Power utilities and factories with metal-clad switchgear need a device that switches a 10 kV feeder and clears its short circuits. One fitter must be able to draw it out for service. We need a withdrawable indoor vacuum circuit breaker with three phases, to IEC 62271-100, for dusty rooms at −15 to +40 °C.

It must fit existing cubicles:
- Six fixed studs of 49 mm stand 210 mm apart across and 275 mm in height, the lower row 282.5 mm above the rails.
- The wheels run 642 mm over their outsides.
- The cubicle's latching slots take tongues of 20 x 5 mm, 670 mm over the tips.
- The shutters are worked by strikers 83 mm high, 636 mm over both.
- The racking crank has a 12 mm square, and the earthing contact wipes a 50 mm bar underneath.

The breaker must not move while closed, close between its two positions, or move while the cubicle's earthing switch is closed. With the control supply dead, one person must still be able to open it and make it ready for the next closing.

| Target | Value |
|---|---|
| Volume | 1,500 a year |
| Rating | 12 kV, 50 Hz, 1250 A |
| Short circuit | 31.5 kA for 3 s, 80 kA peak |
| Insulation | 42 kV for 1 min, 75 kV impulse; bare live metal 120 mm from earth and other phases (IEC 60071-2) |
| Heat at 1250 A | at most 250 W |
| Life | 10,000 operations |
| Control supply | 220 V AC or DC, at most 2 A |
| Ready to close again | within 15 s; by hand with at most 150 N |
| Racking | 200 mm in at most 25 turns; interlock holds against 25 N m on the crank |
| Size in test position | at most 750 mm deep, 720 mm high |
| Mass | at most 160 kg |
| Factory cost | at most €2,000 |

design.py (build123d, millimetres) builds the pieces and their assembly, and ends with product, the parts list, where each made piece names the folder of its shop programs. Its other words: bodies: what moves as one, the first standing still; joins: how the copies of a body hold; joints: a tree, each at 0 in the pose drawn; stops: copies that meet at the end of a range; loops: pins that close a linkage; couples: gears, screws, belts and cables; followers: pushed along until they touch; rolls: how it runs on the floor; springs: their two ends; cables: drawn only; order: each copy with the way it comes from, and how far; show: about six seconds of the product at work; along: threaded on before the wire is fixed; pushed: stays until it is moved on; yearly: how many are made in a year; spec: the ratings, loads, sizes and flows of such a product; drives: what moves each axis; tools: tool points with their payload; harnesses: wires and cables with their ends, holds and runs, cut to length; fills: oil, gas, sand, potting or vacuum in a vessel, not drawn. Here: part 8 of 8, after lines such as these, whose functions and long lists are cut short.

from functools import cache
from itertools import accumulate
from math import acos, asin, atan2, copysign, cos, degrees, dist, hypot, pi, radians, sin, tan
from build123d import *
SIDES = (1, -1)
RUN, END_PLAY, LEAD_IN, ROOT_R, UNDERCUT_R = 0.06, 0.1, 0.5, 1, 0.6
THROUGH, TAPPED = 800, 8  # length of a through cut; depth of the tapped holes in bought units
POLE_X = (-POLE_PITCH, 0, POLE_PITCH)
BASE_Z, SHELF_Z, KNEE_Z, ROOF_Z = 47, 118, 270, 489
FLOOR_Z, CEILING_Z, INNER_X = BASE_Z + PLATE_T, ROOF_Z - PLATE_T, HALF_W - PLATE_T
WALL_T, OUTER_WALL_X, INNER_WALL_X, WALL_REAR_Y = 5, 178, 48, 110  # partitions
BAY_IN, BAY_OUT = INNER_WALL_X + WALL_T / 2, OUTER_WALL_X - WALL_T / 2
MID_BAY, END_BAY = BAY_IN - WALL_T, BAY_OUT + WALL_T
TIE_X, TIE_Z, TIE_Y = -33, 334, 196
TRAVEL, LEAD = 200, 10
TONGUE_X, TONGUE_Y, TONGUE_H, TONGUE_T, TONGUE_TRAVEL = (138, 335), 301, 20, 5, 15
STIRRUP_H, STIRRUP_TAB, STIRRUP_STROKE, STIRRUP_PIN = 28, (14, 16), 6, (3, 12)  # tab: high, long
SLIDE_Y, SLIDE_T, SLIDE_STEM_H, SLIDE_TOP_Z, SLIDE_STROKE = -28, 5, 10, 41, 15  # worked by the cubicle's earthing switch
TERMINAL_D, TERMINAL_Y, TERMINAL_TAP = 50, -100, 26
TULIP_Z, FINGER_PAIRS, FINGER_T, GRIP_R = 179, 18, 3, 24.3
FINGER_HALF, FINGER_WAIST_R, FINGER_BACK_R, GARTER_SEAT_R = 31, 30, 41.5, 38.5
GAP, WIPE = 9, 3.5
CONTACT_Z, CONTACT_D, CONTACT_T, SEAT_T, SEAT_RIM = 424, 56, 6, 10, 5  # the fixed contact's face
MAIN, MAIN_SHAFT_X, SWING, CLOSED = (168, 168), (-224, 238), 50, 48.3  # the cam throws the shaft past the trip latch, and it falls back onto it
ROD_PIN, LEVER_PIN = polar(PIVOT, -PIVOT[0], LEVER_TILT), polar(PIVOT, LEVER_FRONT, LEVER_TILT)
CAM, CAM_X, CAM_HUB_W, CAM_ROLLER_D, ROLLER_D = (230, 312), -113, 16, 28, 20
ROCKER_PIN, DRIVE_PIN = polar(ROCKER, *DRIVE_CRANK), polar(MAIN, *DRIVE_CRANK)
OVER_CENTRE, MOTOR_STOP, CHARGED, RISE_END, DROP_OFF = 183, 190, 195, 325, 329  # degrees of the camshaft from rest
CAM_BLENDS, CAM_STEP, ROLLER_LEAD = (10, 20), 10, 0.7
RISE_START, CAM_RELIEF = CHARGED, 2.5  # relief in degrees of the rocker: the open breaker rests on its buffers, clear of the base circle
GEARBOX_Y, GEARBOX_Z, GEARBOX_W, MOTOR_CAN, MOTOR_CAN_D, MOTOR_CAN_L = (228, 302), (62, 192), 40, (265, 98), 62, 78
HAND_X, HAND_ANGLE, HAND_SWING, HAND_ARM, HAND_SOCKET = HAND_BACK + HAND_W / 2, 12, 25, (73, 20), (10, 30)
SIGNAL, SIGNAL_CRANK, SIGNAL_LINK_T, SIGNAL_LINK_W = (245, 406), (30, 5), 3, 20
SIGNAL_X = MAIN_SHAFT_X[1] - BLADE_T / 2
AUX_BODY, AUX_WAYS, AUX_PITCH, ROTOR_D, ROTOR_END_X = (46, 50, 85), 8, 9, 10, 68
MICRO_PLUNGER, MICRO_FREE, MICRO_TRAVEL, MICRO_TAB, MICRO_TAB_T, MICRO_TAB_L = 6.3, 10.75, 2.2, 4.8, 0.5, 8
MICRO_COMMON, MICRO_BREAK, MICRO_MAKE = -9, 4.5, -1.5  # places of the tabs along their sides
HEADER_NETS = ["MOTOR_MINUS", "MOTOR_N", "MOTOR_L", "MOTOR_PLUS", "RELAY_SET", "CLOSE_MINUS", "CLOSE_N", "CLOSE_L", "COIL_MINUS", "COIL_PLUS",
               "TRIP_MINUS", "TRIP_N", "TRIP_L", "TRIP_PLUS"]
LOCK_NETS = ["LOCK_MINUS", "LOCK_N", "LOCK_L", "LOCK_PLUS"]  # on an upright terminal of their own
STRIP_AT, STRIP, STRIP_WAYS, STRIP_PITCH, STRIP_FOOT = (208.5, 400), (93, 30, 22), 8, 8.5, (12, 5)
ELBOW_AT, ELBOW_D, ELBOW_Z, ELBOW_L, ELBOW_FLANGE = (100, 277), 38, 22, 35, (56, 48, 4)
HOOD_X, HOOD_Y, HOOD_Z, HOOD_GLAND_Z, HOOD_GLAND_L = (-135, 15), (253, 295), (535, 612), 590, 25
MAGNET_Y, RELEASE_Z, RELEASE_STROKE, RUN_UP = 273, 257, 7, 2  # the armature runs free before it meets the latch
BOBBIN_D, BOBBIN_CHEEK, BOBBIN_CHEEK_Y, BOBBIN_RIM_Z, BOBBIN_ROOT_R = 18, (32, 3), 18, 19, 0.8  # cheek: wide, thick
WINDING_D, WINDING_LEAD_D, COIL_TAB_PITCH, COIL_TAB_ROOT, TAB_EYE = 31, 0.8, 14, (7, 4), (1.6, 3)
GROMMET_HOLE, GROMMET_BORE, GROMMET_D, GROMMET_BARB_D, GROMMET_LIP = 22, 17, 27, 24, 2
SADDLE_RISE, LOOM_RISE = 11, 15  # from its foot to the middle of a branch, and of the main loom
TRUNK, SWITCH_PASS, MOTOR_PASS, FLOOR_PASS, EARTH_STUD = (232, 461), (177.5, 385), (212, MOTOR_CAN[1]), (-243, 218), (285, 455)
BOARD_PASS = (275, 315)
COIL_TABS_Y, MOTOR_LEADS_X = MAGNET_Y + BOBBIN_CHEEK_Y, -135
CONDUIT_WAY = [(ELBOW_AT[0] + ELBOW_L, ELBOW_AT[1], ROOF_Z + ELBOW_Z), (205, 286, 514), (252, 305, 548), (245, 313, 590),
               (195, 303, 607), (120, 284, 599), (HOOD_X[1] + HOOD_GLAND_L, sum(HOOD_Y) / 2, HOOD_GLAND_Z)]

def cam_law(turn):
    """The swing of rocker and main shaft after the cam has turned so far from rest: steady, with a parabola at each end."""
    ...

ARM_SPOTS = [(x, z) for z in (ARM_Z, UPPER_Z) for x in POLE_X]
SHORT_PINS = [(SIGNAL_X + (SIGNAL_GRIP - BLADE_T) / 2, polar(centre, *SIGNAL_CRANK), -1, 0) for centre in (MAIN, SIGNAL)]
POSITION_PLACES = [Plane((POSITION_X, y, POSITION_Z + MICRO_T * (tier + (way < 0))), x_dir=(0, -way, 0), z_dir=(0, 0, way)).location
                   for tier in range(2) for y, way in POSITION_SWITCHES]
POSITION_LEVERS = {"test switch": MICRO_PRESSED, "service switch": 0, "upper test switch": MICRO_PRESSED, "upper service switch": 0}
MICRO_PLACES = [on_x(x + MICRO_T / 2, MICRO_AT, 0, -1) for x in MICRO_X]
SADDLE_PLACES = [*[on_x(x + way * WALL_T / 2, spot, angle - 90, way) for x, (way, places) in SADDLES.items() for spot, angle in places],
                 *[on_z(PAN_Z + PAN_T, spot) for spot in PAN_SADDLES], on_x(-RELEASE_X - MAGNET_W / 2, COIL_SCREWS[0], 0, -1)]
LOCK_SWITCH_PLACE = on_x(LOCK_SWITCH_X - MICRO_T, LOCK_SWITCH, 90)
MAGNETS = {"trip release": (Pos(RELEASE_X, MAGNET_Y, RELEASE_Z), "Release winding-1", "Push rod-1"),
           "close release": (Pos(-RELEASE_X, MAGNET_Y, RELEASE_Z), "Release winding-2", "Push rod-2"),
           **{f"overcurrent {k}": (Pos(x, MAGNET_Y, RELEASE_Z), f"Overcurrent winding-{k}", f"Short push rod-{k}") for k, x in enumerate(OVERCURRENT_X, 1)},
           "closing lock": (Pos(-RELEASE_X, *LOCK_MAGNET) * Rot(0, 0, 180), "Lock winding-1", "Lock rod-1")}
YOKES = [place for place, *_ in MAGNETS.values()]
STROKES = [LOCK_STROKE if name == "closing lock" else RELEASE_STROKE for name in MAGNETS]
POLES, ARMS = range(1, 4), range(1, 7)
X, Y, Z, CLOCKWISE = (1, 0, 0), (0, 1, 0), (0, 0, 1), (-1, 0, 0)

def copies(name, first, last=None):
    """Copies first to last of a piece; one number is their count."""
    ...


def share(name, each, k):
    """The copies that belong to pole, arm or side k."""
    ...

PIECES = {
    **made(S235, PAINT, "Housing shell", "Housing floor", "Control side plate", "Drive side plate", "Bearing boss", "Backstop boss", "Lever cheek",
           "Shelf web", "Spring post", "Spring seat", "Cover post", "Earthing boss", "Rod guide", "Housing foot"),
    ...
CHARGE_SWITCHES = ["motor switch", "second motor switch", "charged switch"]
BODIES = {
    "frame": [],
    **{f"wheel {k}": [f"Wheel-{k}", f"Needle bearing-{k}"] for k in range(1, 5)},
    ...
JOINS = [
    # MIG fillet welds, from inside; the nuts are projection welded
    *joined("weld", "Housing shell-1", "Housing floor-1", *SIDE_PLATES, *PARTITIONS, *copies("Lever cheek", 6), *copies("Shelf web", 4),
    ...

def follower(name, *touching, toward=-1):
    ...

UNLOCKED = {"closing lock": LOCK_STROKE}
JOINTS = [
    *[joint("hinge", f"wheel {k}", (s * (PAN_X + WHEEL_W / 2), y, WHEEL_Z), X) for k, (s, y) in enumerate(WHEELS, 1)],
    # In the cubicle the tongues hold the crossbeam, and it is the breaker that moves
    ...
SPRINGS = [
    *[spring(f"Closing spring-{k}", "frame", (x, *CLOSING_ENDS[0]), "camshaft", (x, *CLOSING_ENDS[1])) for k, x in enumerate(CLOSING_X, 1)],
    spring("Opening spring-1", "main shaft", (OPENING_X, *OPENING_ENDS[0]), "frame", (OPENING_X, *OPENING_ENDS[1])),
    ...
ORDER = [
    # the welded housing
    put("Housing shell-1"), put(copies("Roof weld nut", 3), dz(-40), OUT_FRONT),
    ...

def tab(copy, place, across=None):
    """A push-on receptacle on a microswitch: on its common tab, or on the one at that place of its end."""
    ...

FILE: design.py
def coil_tabs(k, by, rise, out):
    """Both wires of magnet k, so far up its tabs."""
    at = (YOKES[k - 1] * Pos(0, BOBBIN_CHEEK_Y, BOBBIN_RIM_Z + rise)).position
    return {"on": f"Coil tab-{2 * k}", "by": by, "at": tuple(at), "out": out, "row": X, "pitch": COIL_TAB_PITCH}


def terminals(copy, at, way, row, pitch):
    return {"on": copy, "by": "ferrule", "at": at, "out": (0, 0, way), "row": row, "pitch": pitch, "fitted_in_place": True}


def tie_mounts(*serials, rise=SADDLE_RISE):
    return {f"mount {k}": {"tie": f"Tie mount-{k}", "at": tuple((SADDLE_PLACES[k - 1] * Pos(0, 0, rise)).position),
                           "along": tuple(Plane(SADDLE_PLACES[k - 1]).y_dir)} for k in serials}


def breakout(at, along):
    return {"at": at, "along": along}


def through(x, spot, way):
    """Two points that lead a bundle through a partition's grommet."""
    return [(x + s * way * GROMMET_HOLE / 2, *spot) for s in (-1, 1)]


def board_pin(net):
    return f"board.{HEADER_NETS.index(net) + 1}"


def run(*via, cover="ties"):
    return {"via": via, "cover": cover}


AUX_ROW = (BAY_OUT - AUX_BODY[2] / 2, SIGNAL[0] + AUX_BODY[0] / 3)
AUX_END = {s: terminals("Auxiliary switch-1", (*AUX_ROW, SIGNAL[1] + s * (AUX_BODY[1] / 2 - TAPPED)), s, (-1, 0, 0), AUX_PITCH) for s in SIDES}
STRIP_X = -END_BAY - 0.7 * STRIP[2]
STRIP_END = {s: terminals("Terminal strip-1", (STRIP_X, STRIP_AT[0], STRIP_AT[1] + s * STRIP[1] / 10), s, Y, STRIP_PITCH) for s in SIDES}
POWER, LIGHT, CURRENT, EARTH = "1 mm2 black 600 V", "0.75 mm2 grey 600 V", "1.5 mm2 brown 600 V", "2.5 mm2 green-yellow"
MOTOR_AMPS, COIL_AMPS, SIGNAL_AMPS, CT_AMPS = 0.5, 1, 0.1, 5  # what the wires are sized for
SIGNAL_PINS = {5: (8, 18), 6: (7, 17), 7: (23, 33), 8: (3, 13)}  # by way of the auxiliary switch: pins of the plug
POSITION_PINS = {"TEST_COMMON": 9, "TEST": 19, "SERVICE_COMMON": 6, "SERVICE": 16}
OVERCURRENT_PINS = {"overcurrent 1": (2, 37), "overcurrent 2": (27, 42)}
TRUCK_NETS = [*POSITION_PINS, "LOCK_FEED", "LOCK_L"]
STRIP_NETS = ["MOTOR_PLUS", "MOTOR_MINUS", *TRUCK_NETS]
TRUCK_PLUG = {"by": "Micro-Fit 2x3", "at": (*FLOOR_PASS, 90), "row": Y}  # 600 V; it passes the floor's grommet

HARNESSES = [
    {"name": "Control loom", "after": "Conduit-1",
     "ends": {
         "plug": {"on": "Plug peg-1", "drawn": "Control plug-1", "by": "heavy-duty 46", "at": (HOOD_X[1], *CONDUIT_WAY[-1][1:]), "out": X,
                  "fitted_in_place": True},
         "board": {"board": "Control board-1", "ref": "J1", "fitted_in_place": True},
         "earth": {"on": "Earth stud-1", "by": "ring M5", "at": (END_BAY, *EARTH_STUD), "out": (0, -1, 0), "row": X},
         "upper": AUX_END[1], "lower": AUX_END[-1], "strip": STRIP_END[1],
         "lock board": {"board": "Control board-1", "ref": "J2", "fitted_in_place": True},
         **{name: coil_tabs(k, "spade 4.8", WINDING_LEAD_D + LEAD_IN, Z) for k, name in enumerate(list(MAGNETS)[:4], 1)},
         "closing lock": coil_tabs(5, "solder", MICRO_TAB_L - TAB_EYE[1], Y),
         "lock common": tab("Microswitch body-4", LOCK_SWITCH_PLACE), "lock make": tab("Microswitch body-4", LOCK_SWITCH_PLACE, MICRO_MAKE),
         **{f"{name} {k}": tab(f"Microswitch body-{k}", MICRO_PLACES[k - 1], across)
            for name, across, serials in (("common", None, (1, 2, 3)), ("break", MICRO_BREAK, (1, 2)), ("make", MICRO_MAKE, (1, 3))) for k in serials}},
     "holds": {
         "inlet": breakout((103, 272, 468), (0.3, -0.6, -0.7)), "hub": breakout((125, *TRUNK), X), "earthing": breakout((215, *TRUNK), X),
         "under switch": breakout((150, 285, 340), (-1, 0, -0.5)), "middle": breakout((5, *TRUNK), X), "motor bay": breakout((-105, *TRUNK), X),
         "microswitch": breakout((-78, 180, 415), (-0.2, 0.5, 0.8)), "tabs": breakout((-80, 248, 398), (0, 0.7, -0.7)),
         "roof bridge": {"tie": "Harness bridge-2", "at": (TIE_X, *TRUNK), "along": X},
         "wall bridge": {"tie": "Harness bridge-1", "at": (TIE_X, *SWITCH_PASS), "along": X},
         "releases": breakout((118, COIL_TABS_Y, 335), X), "lock": breakout((-97, 275, 281), (-0.3, -0.3, -1)),
         **tie_mounts(1, 2, rise=LOOM_RISE), **tie_mounts(3, 4, 5, 9, 12)},
     "runs": [
         {"via": ["plug", 476, *CONDUIT_WAY[::-1], (ELBOW_AT[0] + 8, ELBOW_AT[1], ROOF_Z + ELBOW_Z - 4), (*ELBOW_AT, ROOF_Z), "inlet"], "in": "Conduit-1"},
         run("inlet", 50, "hub"), run("hub", 92, *through(OUTER_WALL_X, TRUNK, 1), "earthing", cover="tape"), run("earthing", 95, (258, 242, 445), "board"),
         ["earthing", 58, (205, 255, 457), "earth"],
         ["hub", 56, (133, 255, 455), "upper"],
         run("inlet", 86, (138, 290, 468), "mount 1", 61, "mount 2", 41, "under switch"),
         ["under switch", 57, "lower"],
         run("under switch", 135, *through(OUTER_WALL_X, BOARD_PASS, 1), "lock board", cover="sleeve"),
         ["under switch", 54, "overcurrent 1"], ["under switch", 35, "releases"], ["releases", 49, "overcurrent 2"],
         run("releases", 80, (85, COIL_TABS_Y, 345), "mount 3", 34, "trip release", cover="sleeve"),
         run("hub", 121, *through(INNER_WALL_X, TRUNK, -1), "middle", 39, "roof bridge", 75, *through(-INNER_WALL_X, TRUNK, -1), "motor bay", cover="spiral"),
         run("middle", 125, (-5, 180, 420), "wall bridge", 63, *through(-INNER_WALL_X, SWITCH_PASS, -1), "microswitch", cover="sleeve"),
         *[["microswitch", 38, f"common {k}"] for k in (1, 2, 3)], ["microswitch", 76, "tabs"],
         *[["tabs", 47, f"break {k}"] for k in (1, 2)], *[["tabs", 43, f"make {k}"] for k in (1, 3)],
         run("motor bay", 75, "mount 4", 100, "mount 5", cover="sleeve"), ["mount 5", 44, "close release"],
         run("mount 5", 64, (-84, 280, 298), "lock", 35, "mount 12", cover="sleeve"),
         ["mount 12", 51, "closing lock"], ["mount 12", 52, "lock common"], ["lock", 53, "lock make"],
         run("motor bay", 145, *through(-OUTER_WALL_X, TRUNK, -1), (STRIP_X - 4, 216, 470), "mount 9", cover="spiral"), ["mount 9", 41, "strip"]],

     "wires": [
         ["PE", "plug.1", "earth.1", EARTH],
         ["MOTOR_FEED", "plug.25", "common 1.1", POWER, MOTOR_AMPS], ["MOTOR_L", "break 1.1", board_pin("MOTOR_L"), POWER, MOTOR_AMPS],
         ["MOTOR_RETURN", "plug.35", "common 2.1", POWER, MOTOR_AMPS], ["MOTOR_N", "break 2.1", board_pin("MOTOR_N"), POWER, MOTOR_AMPS],
         ["CHARGED", "make 1.1", "plug.24", LIGHT, SIGNAL_AMPS], ["COIL_READY", "make 3.1", "lock common.1", POWER, COIL_AMPS],
         *[[net, board_pin(net), f"strip.{k}", POWER, MOTOR_AMPS] for k, net in enumerate(STRIP_NETS[:2], 1)],
         *[[net, board_pin(net), end, POWER, COIL_AMPS] for net, end in (
             ("CLOSE_L", "plug.4"), ("CLOSE_N", "plug.14"), ("COIL_PLUS", "common 3.1"), ("COIL_MINUS", "close release.2"),
             ("COIL_MINUS", "upper.1"), ("CLOSE_MINUS", "lower.1"),  # way 1, a break contact
             ("RELAY_SET", "upper.2"), ("CLOSE_MINUS", "lower.2"),  # way 2, a make contact
             ("TRIP_L", "plug.31"), ("TRIP_PLUS", "trip release.1"), ("TRIP_MINUS", "trip release.2"), ("TRIP_N", "upper.3"))],  # way 3, a make contact
         ["TRIP_RETURN", "lower.3", "plug.30", POWER, COIL_AMPS], ["COIL_FEED", "lock make.1", "close release.1", POWER, COIL_AMPS],
         *[[net, f"lock board.{k}", end, LIGHT, SIGNAL_AMPS]
           for k, (net, end) in enumerate(zip(LOCK_NETS, ("closing lock.1", "upper.4", "strip.8", "closing lock.2")), 1)],  # way 4, a break contact
         ["LOCK_RETURN", "lower.4", "plug.10", LIGHT, SIGNAL_AMPS], ["LOCK_FEED", "plug.20", "strip.7", LIGHT, SIGNAL_AMPS],
         *[[f"CT_{pin}", f"{name}.{k}", f"plug.{pin}", CURRENT, CT_AMPS] for name, pins in OVERCURRENT_PINS.items() for k, pin in enumerate(pins, 1)],
         *[[f"AUX{way}_{row.upper()}", f"{row}.{way}", f"plug.{pin}", LIGHT, SIGNAL_AMPS]
           for way, pins in SIGNAL_PINS.items() for row, pin in zip(("upper", "lower"), pins)],
         *[[net, f"strip.{STRIP_NETS.index(net) + 1}", f"plug.{pin}", LIGHT, SIGNAL_AMPS] for net, pin in POSITION_PINS.items()]]},
    {"name": "Motor and truck leads", "after": "@truck",
     "ends": {
         "strip": STRIP_END[-1],
         "motor": {"on": "Motor case-1", "by": "lead", "at": (MOTOR_LEADS_X, MOTOR_CAN[0] - MOTOR_CAN_D / 2, MOTOR_CAN[1]), "out": (0, -1, 0), "row": Z, "pitch": 4},
         "truck": {**TRUCK_PLUG, "out": Z, "mates": "Truck loom.plug"}},
     "holds": tie_mounts(6, 7, 8),
     "runs": [
         run("strip", 92, "mount 8", 82, "mount 7", 95, "mount 6", cover="sleeve"),
         run("mount 6", 127, *through(-OUTER_WALL_X, MOTOR_PASS, 1), "motor", cover="sleeve"), run("mount 6", 90, "truck", cover="sleeve")],
     "wires": [
         *[[net, f"strip.{k}", f"motor.{k}", POWER, MOTOR_AMPS] for k, net in enumerate(STRIP_NETS[:2], 1)],
         *[[net, f"strip.{STRIP_NETS.index(net) + 1}", f"truck.{k}", LIGHT, SIGNAL_AMPS] for k, net in enumerate(TRUCK_NETS, 1)]]},
    # Laid in the open truck. Its plug is led up through the floor as the truck is bolted on.
    {"name": "Truck loom", "after": "Axle nut-4",
     "ends": {
         "plug": {**TRUCK_PLUG, "out": (0, 0, -1), "mates": "Motor and truck leads.truck", "after": "@truck"},
         **{f"{name} {k}": tab(f"Position switch-{k}", place, across)
            for k, place in enumerate(POSITION_PLACES, 1) for name, across in (("common", None), ("make", MICRO_MAKE))}},
     "holds": {"rear": breakout((-178, 48, 22), Y), "front": breakout((-178, 215, 22), Y), **tie_mounts(10, 11)},
     "runs": [
         run("plug", 142, (*FLOOR_PASS, FLOOR_Z + 12), (*FLOOR_PASS, BASE_Z - 8), (-210, 240, 21), "front", cover="sleeve"),
         ["front", 36, "mount 11", 106, "mount 10", 28, "rear"],
         *[branch for k in (1, 3) for branch in (["rear", 35, f"common {k}"], ["rear", 115, (-165, -12, 22), f"make {k}"])],
         *[branch for k in (2, 4) for branch in (["front", 35, f"common {k}"], ["front", 97, (-165, 256, 22), f"make {k}"])]],
     "wires": [
         *[[net, f"plug.{k}", f"{end}.1", LIGHT, SIGNAL_AMPS]
           for k, (net, end) in enumerate(zip(TRUCK_NETS, (f"{name} {n}" for n in (1, 2, 3) for name in ("common", "make"))), 1)],
         ["LOCK_FEED", "common 3.1", "common 4.1", LIGHT, SIGNAL_AMPS], ["LOCK_L", "make 3.1", "make 4.1", LIGHT, SIGNAL_AMPS]]},
]

# The closing springs turn the camshaft; its cam throws the rocker, and with it the main shaft, onto the trip latch.
CLOSING_STROKE = [(turn, min(cam_law(turn) + ROLLER_LEAD, SWING)) for turn in (*range(RISE_START + CAM_STEP, RISE_END + 1, CAM_STEP), 360)]

product = {
    "name": "Withdrawable vacuum circuit breaker, 12 kV 1250 A",
    "yearly": 1500,
    "pieces": PIECES,
    "bodies": BODIES,
    "joins": JOINS,
    "joints": JOINTS,
    "springs": SPRINGS,
    "loops": [
        {"between": ["drive links", "main shaft"], "at": (CAM_X, *DRIVE_PIN), "axis": X},
        {"between": ["signal link", "position flag"], "at": (SIGNAL_X, *SHORT_PINS[1][1]), "axis": X},
        *[{"between": [f"toggle {k}", f"lever {k}"], "at": (x, *LEVER_PIN), "axis": X} for k, x in enumerate(POLE_X, 1)],
        *[{"between": [f"plunger {k}", f"lever {k}"], "type": "slot", "at": (x, *ROD_PIN), "axis": X, "along": Y} for k, x in enumerate(POLE_X, 1)],
    ],
    "couples": [
        {"follows": "racking", "drive": "racking screw", "ratio": LEAD / 360, "between": ["Racking nut-1", "Racking screw-1"]},
        {"follows": "motor", "drive": "chain wheel", "between": ["Chain pinion-1", "Chain wheel-1"], "belt": "Chain-1"},
    ],
    "followers": [
        follower("interlock flap", "Interlock flap-1", "Locking bar-1"),
        follower("interlock rod", "Interlock rod-1", "Interlock flap-1"),
        follower("close blocker", "Close blocker-1", "Guide bar-1"),
        follower("tongue lock", "Tongue lock-1", "Truck pan-1", toward=1),
        *[follower(name, f"Position switch lever-{k}", "Switch ramp-1") for k, name in enumerate(POSITION_LEVERS, 1)],
        follower("lock switch", "Microswitch plunger-4", "Lock plate-1"),
        follower("closing latch", "Closing latch-1", "Push rod-2", "Roller-2"),
        {"joint": "rocker", "between": ["Cam roller-1", "Closing cam-1"], "pushed": True},  # the trip latch then keeps it where the cam has thrown it
        follower("trip bail", "Trip bail-1", *copies("Short push rod", 2)),
        follower("trip latch", "Trip latch-1", "Push rod-1", "Trip bail-1", "Roller-1"),
        *[follower(f"contact {k}", f"Spring plug-{k}", f"Plunger-{k}", toward=1) for k in POLES],
        follower("damper", "Damper rod-1", "Cam roller-2", toward=1),
        follower("pawl", "Pawl-1", "Ratchet-1"),
        follower("hand pawl", "Hand pawl-1", "Hand ratchet-1"),
        follower("charge flag", "Charge flag-1", "Charge cam-1"),
        *[follower(name, f"Microswitch plunger-{k}", "Charge flag-1") for k, name in enumerate(CHARGE_SWITCHES, 1)],
    ],
    "stops": [
        {"joint": "racking", "at": 0, "between": ["Guide bar-1", "Truck pan-1"]},
        {"joint": "racking", "at": TRAVEL, "between": ["Travel stop pin-1", "Truck pan-1"]},
        {"joint": "tongue lock", "at": STIRRUP_STROKE, "between": ["Tongue lock pin-1", "Crossbeam-1"]},
        *[{"joint": f"tongue {k}", "at": end, "between": [f"Handle-{k}", "Crossbeam-1"]} for k in (1, 2) for end in (0, TONGUE_TRAVEL)],
        *[{"joint": "earthing slide", "at": end, "between": ["Earthing slide-1", other]} for end, other in ((0, "Slide lug-1"), (SLIDE_STROKE, "Racking screw-1"))],
        *[{"joint": "charging lever", "at": end, "between": ["Charging lever-1", "Lever stop-1"]} for end in (0, HAND_SWING)],
        *[{"joint": f"{name} latch", "at": 0, "between": [f"{name.title()} latch-1", f"Latch rest pin-{k}"]} for k, name in ((1, "trip"), (2, "closing"))],
        *[{"joint": f"contact {k}", "at": GAP, "between": [f"Moving contact-{k}", f"Contact-{k}"]} for k in POLES],
        *[{"joint": f"plunger {k}", "at": 0, "between": [f"Rod eye-{k}", f"Buffer-{k}"]} for k in POLES],
        *[{"joint": name, "at": end, "between": [f"{part}-{k}" for part in pair]} for k, name in enumerate(MAGNETS, 1)
          for end, pair in ((0, ("Push rod clip", "Magnet core")), (STROKES[k - 1], ("Armature", "Guide tube")))],
    ],
    "drives": [
        # 20 N m and 15 rpm through the chain, 38 : 13, less 5 % of loss. The springs ask 37 N m; the pawl goes round once in 12 s to charge them.
        {"joint": "chain wheel", "by": ["Motor case-1", "Motor shaft-1"], "rated": 55, "peak": 85, "speed": 31, "brake": False},
        # Pull at the start and at the end of the stroke: 2900 ampere-turns to trip and close, 3000 at 5 A of overcurrent, 640 in the lock.
        # At 70 % of its voltage the trip release meets the latch with 28 N. Warm and at 85 %, the lock starts with 1.7 N against 0.85.
        *[{"joint": name, "by": [MAGNETS[name][1], f"Armature-{k}"], "rated": start, "peak": end, "speed": speed, "brake": False}
          for k, (name, (start, end, speed)) in enumerate(zip(MAGNETS, [(32, 80, 600)] * 4 + [(4, 27, 100)]), 1)],
    ],
    "tools": [{"on": f"Moving contact-{k}", "at": (x, 0, CONTACT_Z - GAP), "payload_kg": 0} for k, x in enumerate(POLE_X, 1)],
    "rolls": {"along": (0, -1, 0), "wheels": [[f"wheel {k}", f"Wheel-{k}"] for k in range(1, 5)]},
    "fills": [{"in": f"Envelope-{k}", "of": "vacuum", "litres": 0.4} for k in POLES],
    # Main circuit, 12 kV 1250 A: tulip, arm, upper terminal, fixed stem, contacts, moving stem, flexible link, lower terminal, arm, tulip.
    # Control supply, 220 V AC or DC, 1.4 A, fused in the cubicle: control plug, control loom, rectifiers on the control board.
    #   motor, 0.5 A, pins 25 and 35: a break contact of the charge flag's microswitches in each lead, board, terminal strip, the motor's leads
    #   closing coil, 0.4 A, pins 4 and 14: board, break contacts of the anti-pumping relay and of the auxiliary switch,
    #     make contacts of the charge flag's third microswitch and of the lock's
    #   closing lock, 23 mA, pins 20 and 10: the upper position switches in parallel, break contact of the auxiliary switch, board
    #   overcurrent releases, 5 A from the current transformers of the outer phases while the relay calls, pins 2 and 37, 27 and 42
    #   trip coil, 0.4 A, pins 31 and 30: make contact of the auxiliary switch, board
    #   signals: four contacts of the auxiliary switch, the first microswitch's make contact, the lower position switches by the truck loom
    # Earth: the bar under the truck, the boss in the rear wall, pin 1 of the plug to the earth stud.
    "cables": [],
    "harnesses": HARNESSES,
    "order": ORDER,
    "show": [
        *[{"move": {"tongue 1": pull, "tongue 2": pull}, "seconds": 0.3} for pull in (TONGUE_TRAVEL, 0)],
        {"move": {"racking screw": 360 * TRAVEL / LEAD, "roll": TRAVEL}, "seconds": 1.2},
        {"move": {"camshaft": HAND_SWING, "charging lever": HAND_SWING}, "seconds": 0.2},
        {"move": {"chain wheel": HAND_SWING, "charging lever": 0}, "seconds": 0.2},
        {"move": {"chain wheel": OVER_CENTRE, "camshaft": OVER_CENTRE}, "seconds": 0.7, "steady": True},
        {"move": {"chain wheel": MOTOR_STOP, "camshaft": CHARGED}, "seconds": 0.1},
        {"move": UNLOCKED, "seconds": 0.2},
        {"move": {"close release": RELEASE_STROKE}, "seconds": 0.2},
        *[{"move": {"camshaft": turn, "rocker": swing}, "seconds": 0.08, "steady": True} for turn, swing in CLOSING_STROKE],
        {"move": {"rocker": CLOSED, "close release": 0}, "seconds": 0.3},
        {"move": {"closing lock": 0}, "seconds": 0.2},
        {"move": {"trip release": RELEASE_STROKE}, "seconds": 0.2},
        {"move": {"rocker": 0}, "seconds": 0.3},
        {"move": {"trip release": 0}, "seconds": 0.2},
        *[{"move": dict.fromkeys(OVERCURRENT_PINS, push), "seconds": 0.2} for push in (RELEASE_STROKE, 0)],
        {"move": {"racking screw": 0, "roll": 0}, "seconds": 1.2},
    ],
    "spec": {
        "grams": 125000,
        "volts": 12000, "amps": 1250, "hz": 50, "ka": 31.5, "bil_kv": 75, "watts_lost": 210, "cooling": "AN",
        "mates": [[share("Tulip finger", 2 * FINGER_PAIRS, k)[0], "tulip 49", (x, TERMINAL_Y - TULIP_Z - FINGER_HALF, z), (0, -1, 0)]
                  for k, (x, z) in enumerate(ARM_SPOTS, 1)],
        "work": [{"drive": "main shaft", "by": "spring", "out": f"contact {k}", "travel": GAP} for k in POLES],
        "swap": {"pull": Y, "grip": "Handle-1", "release": "tongue 1", "live": False, "tools": True},
    },
}
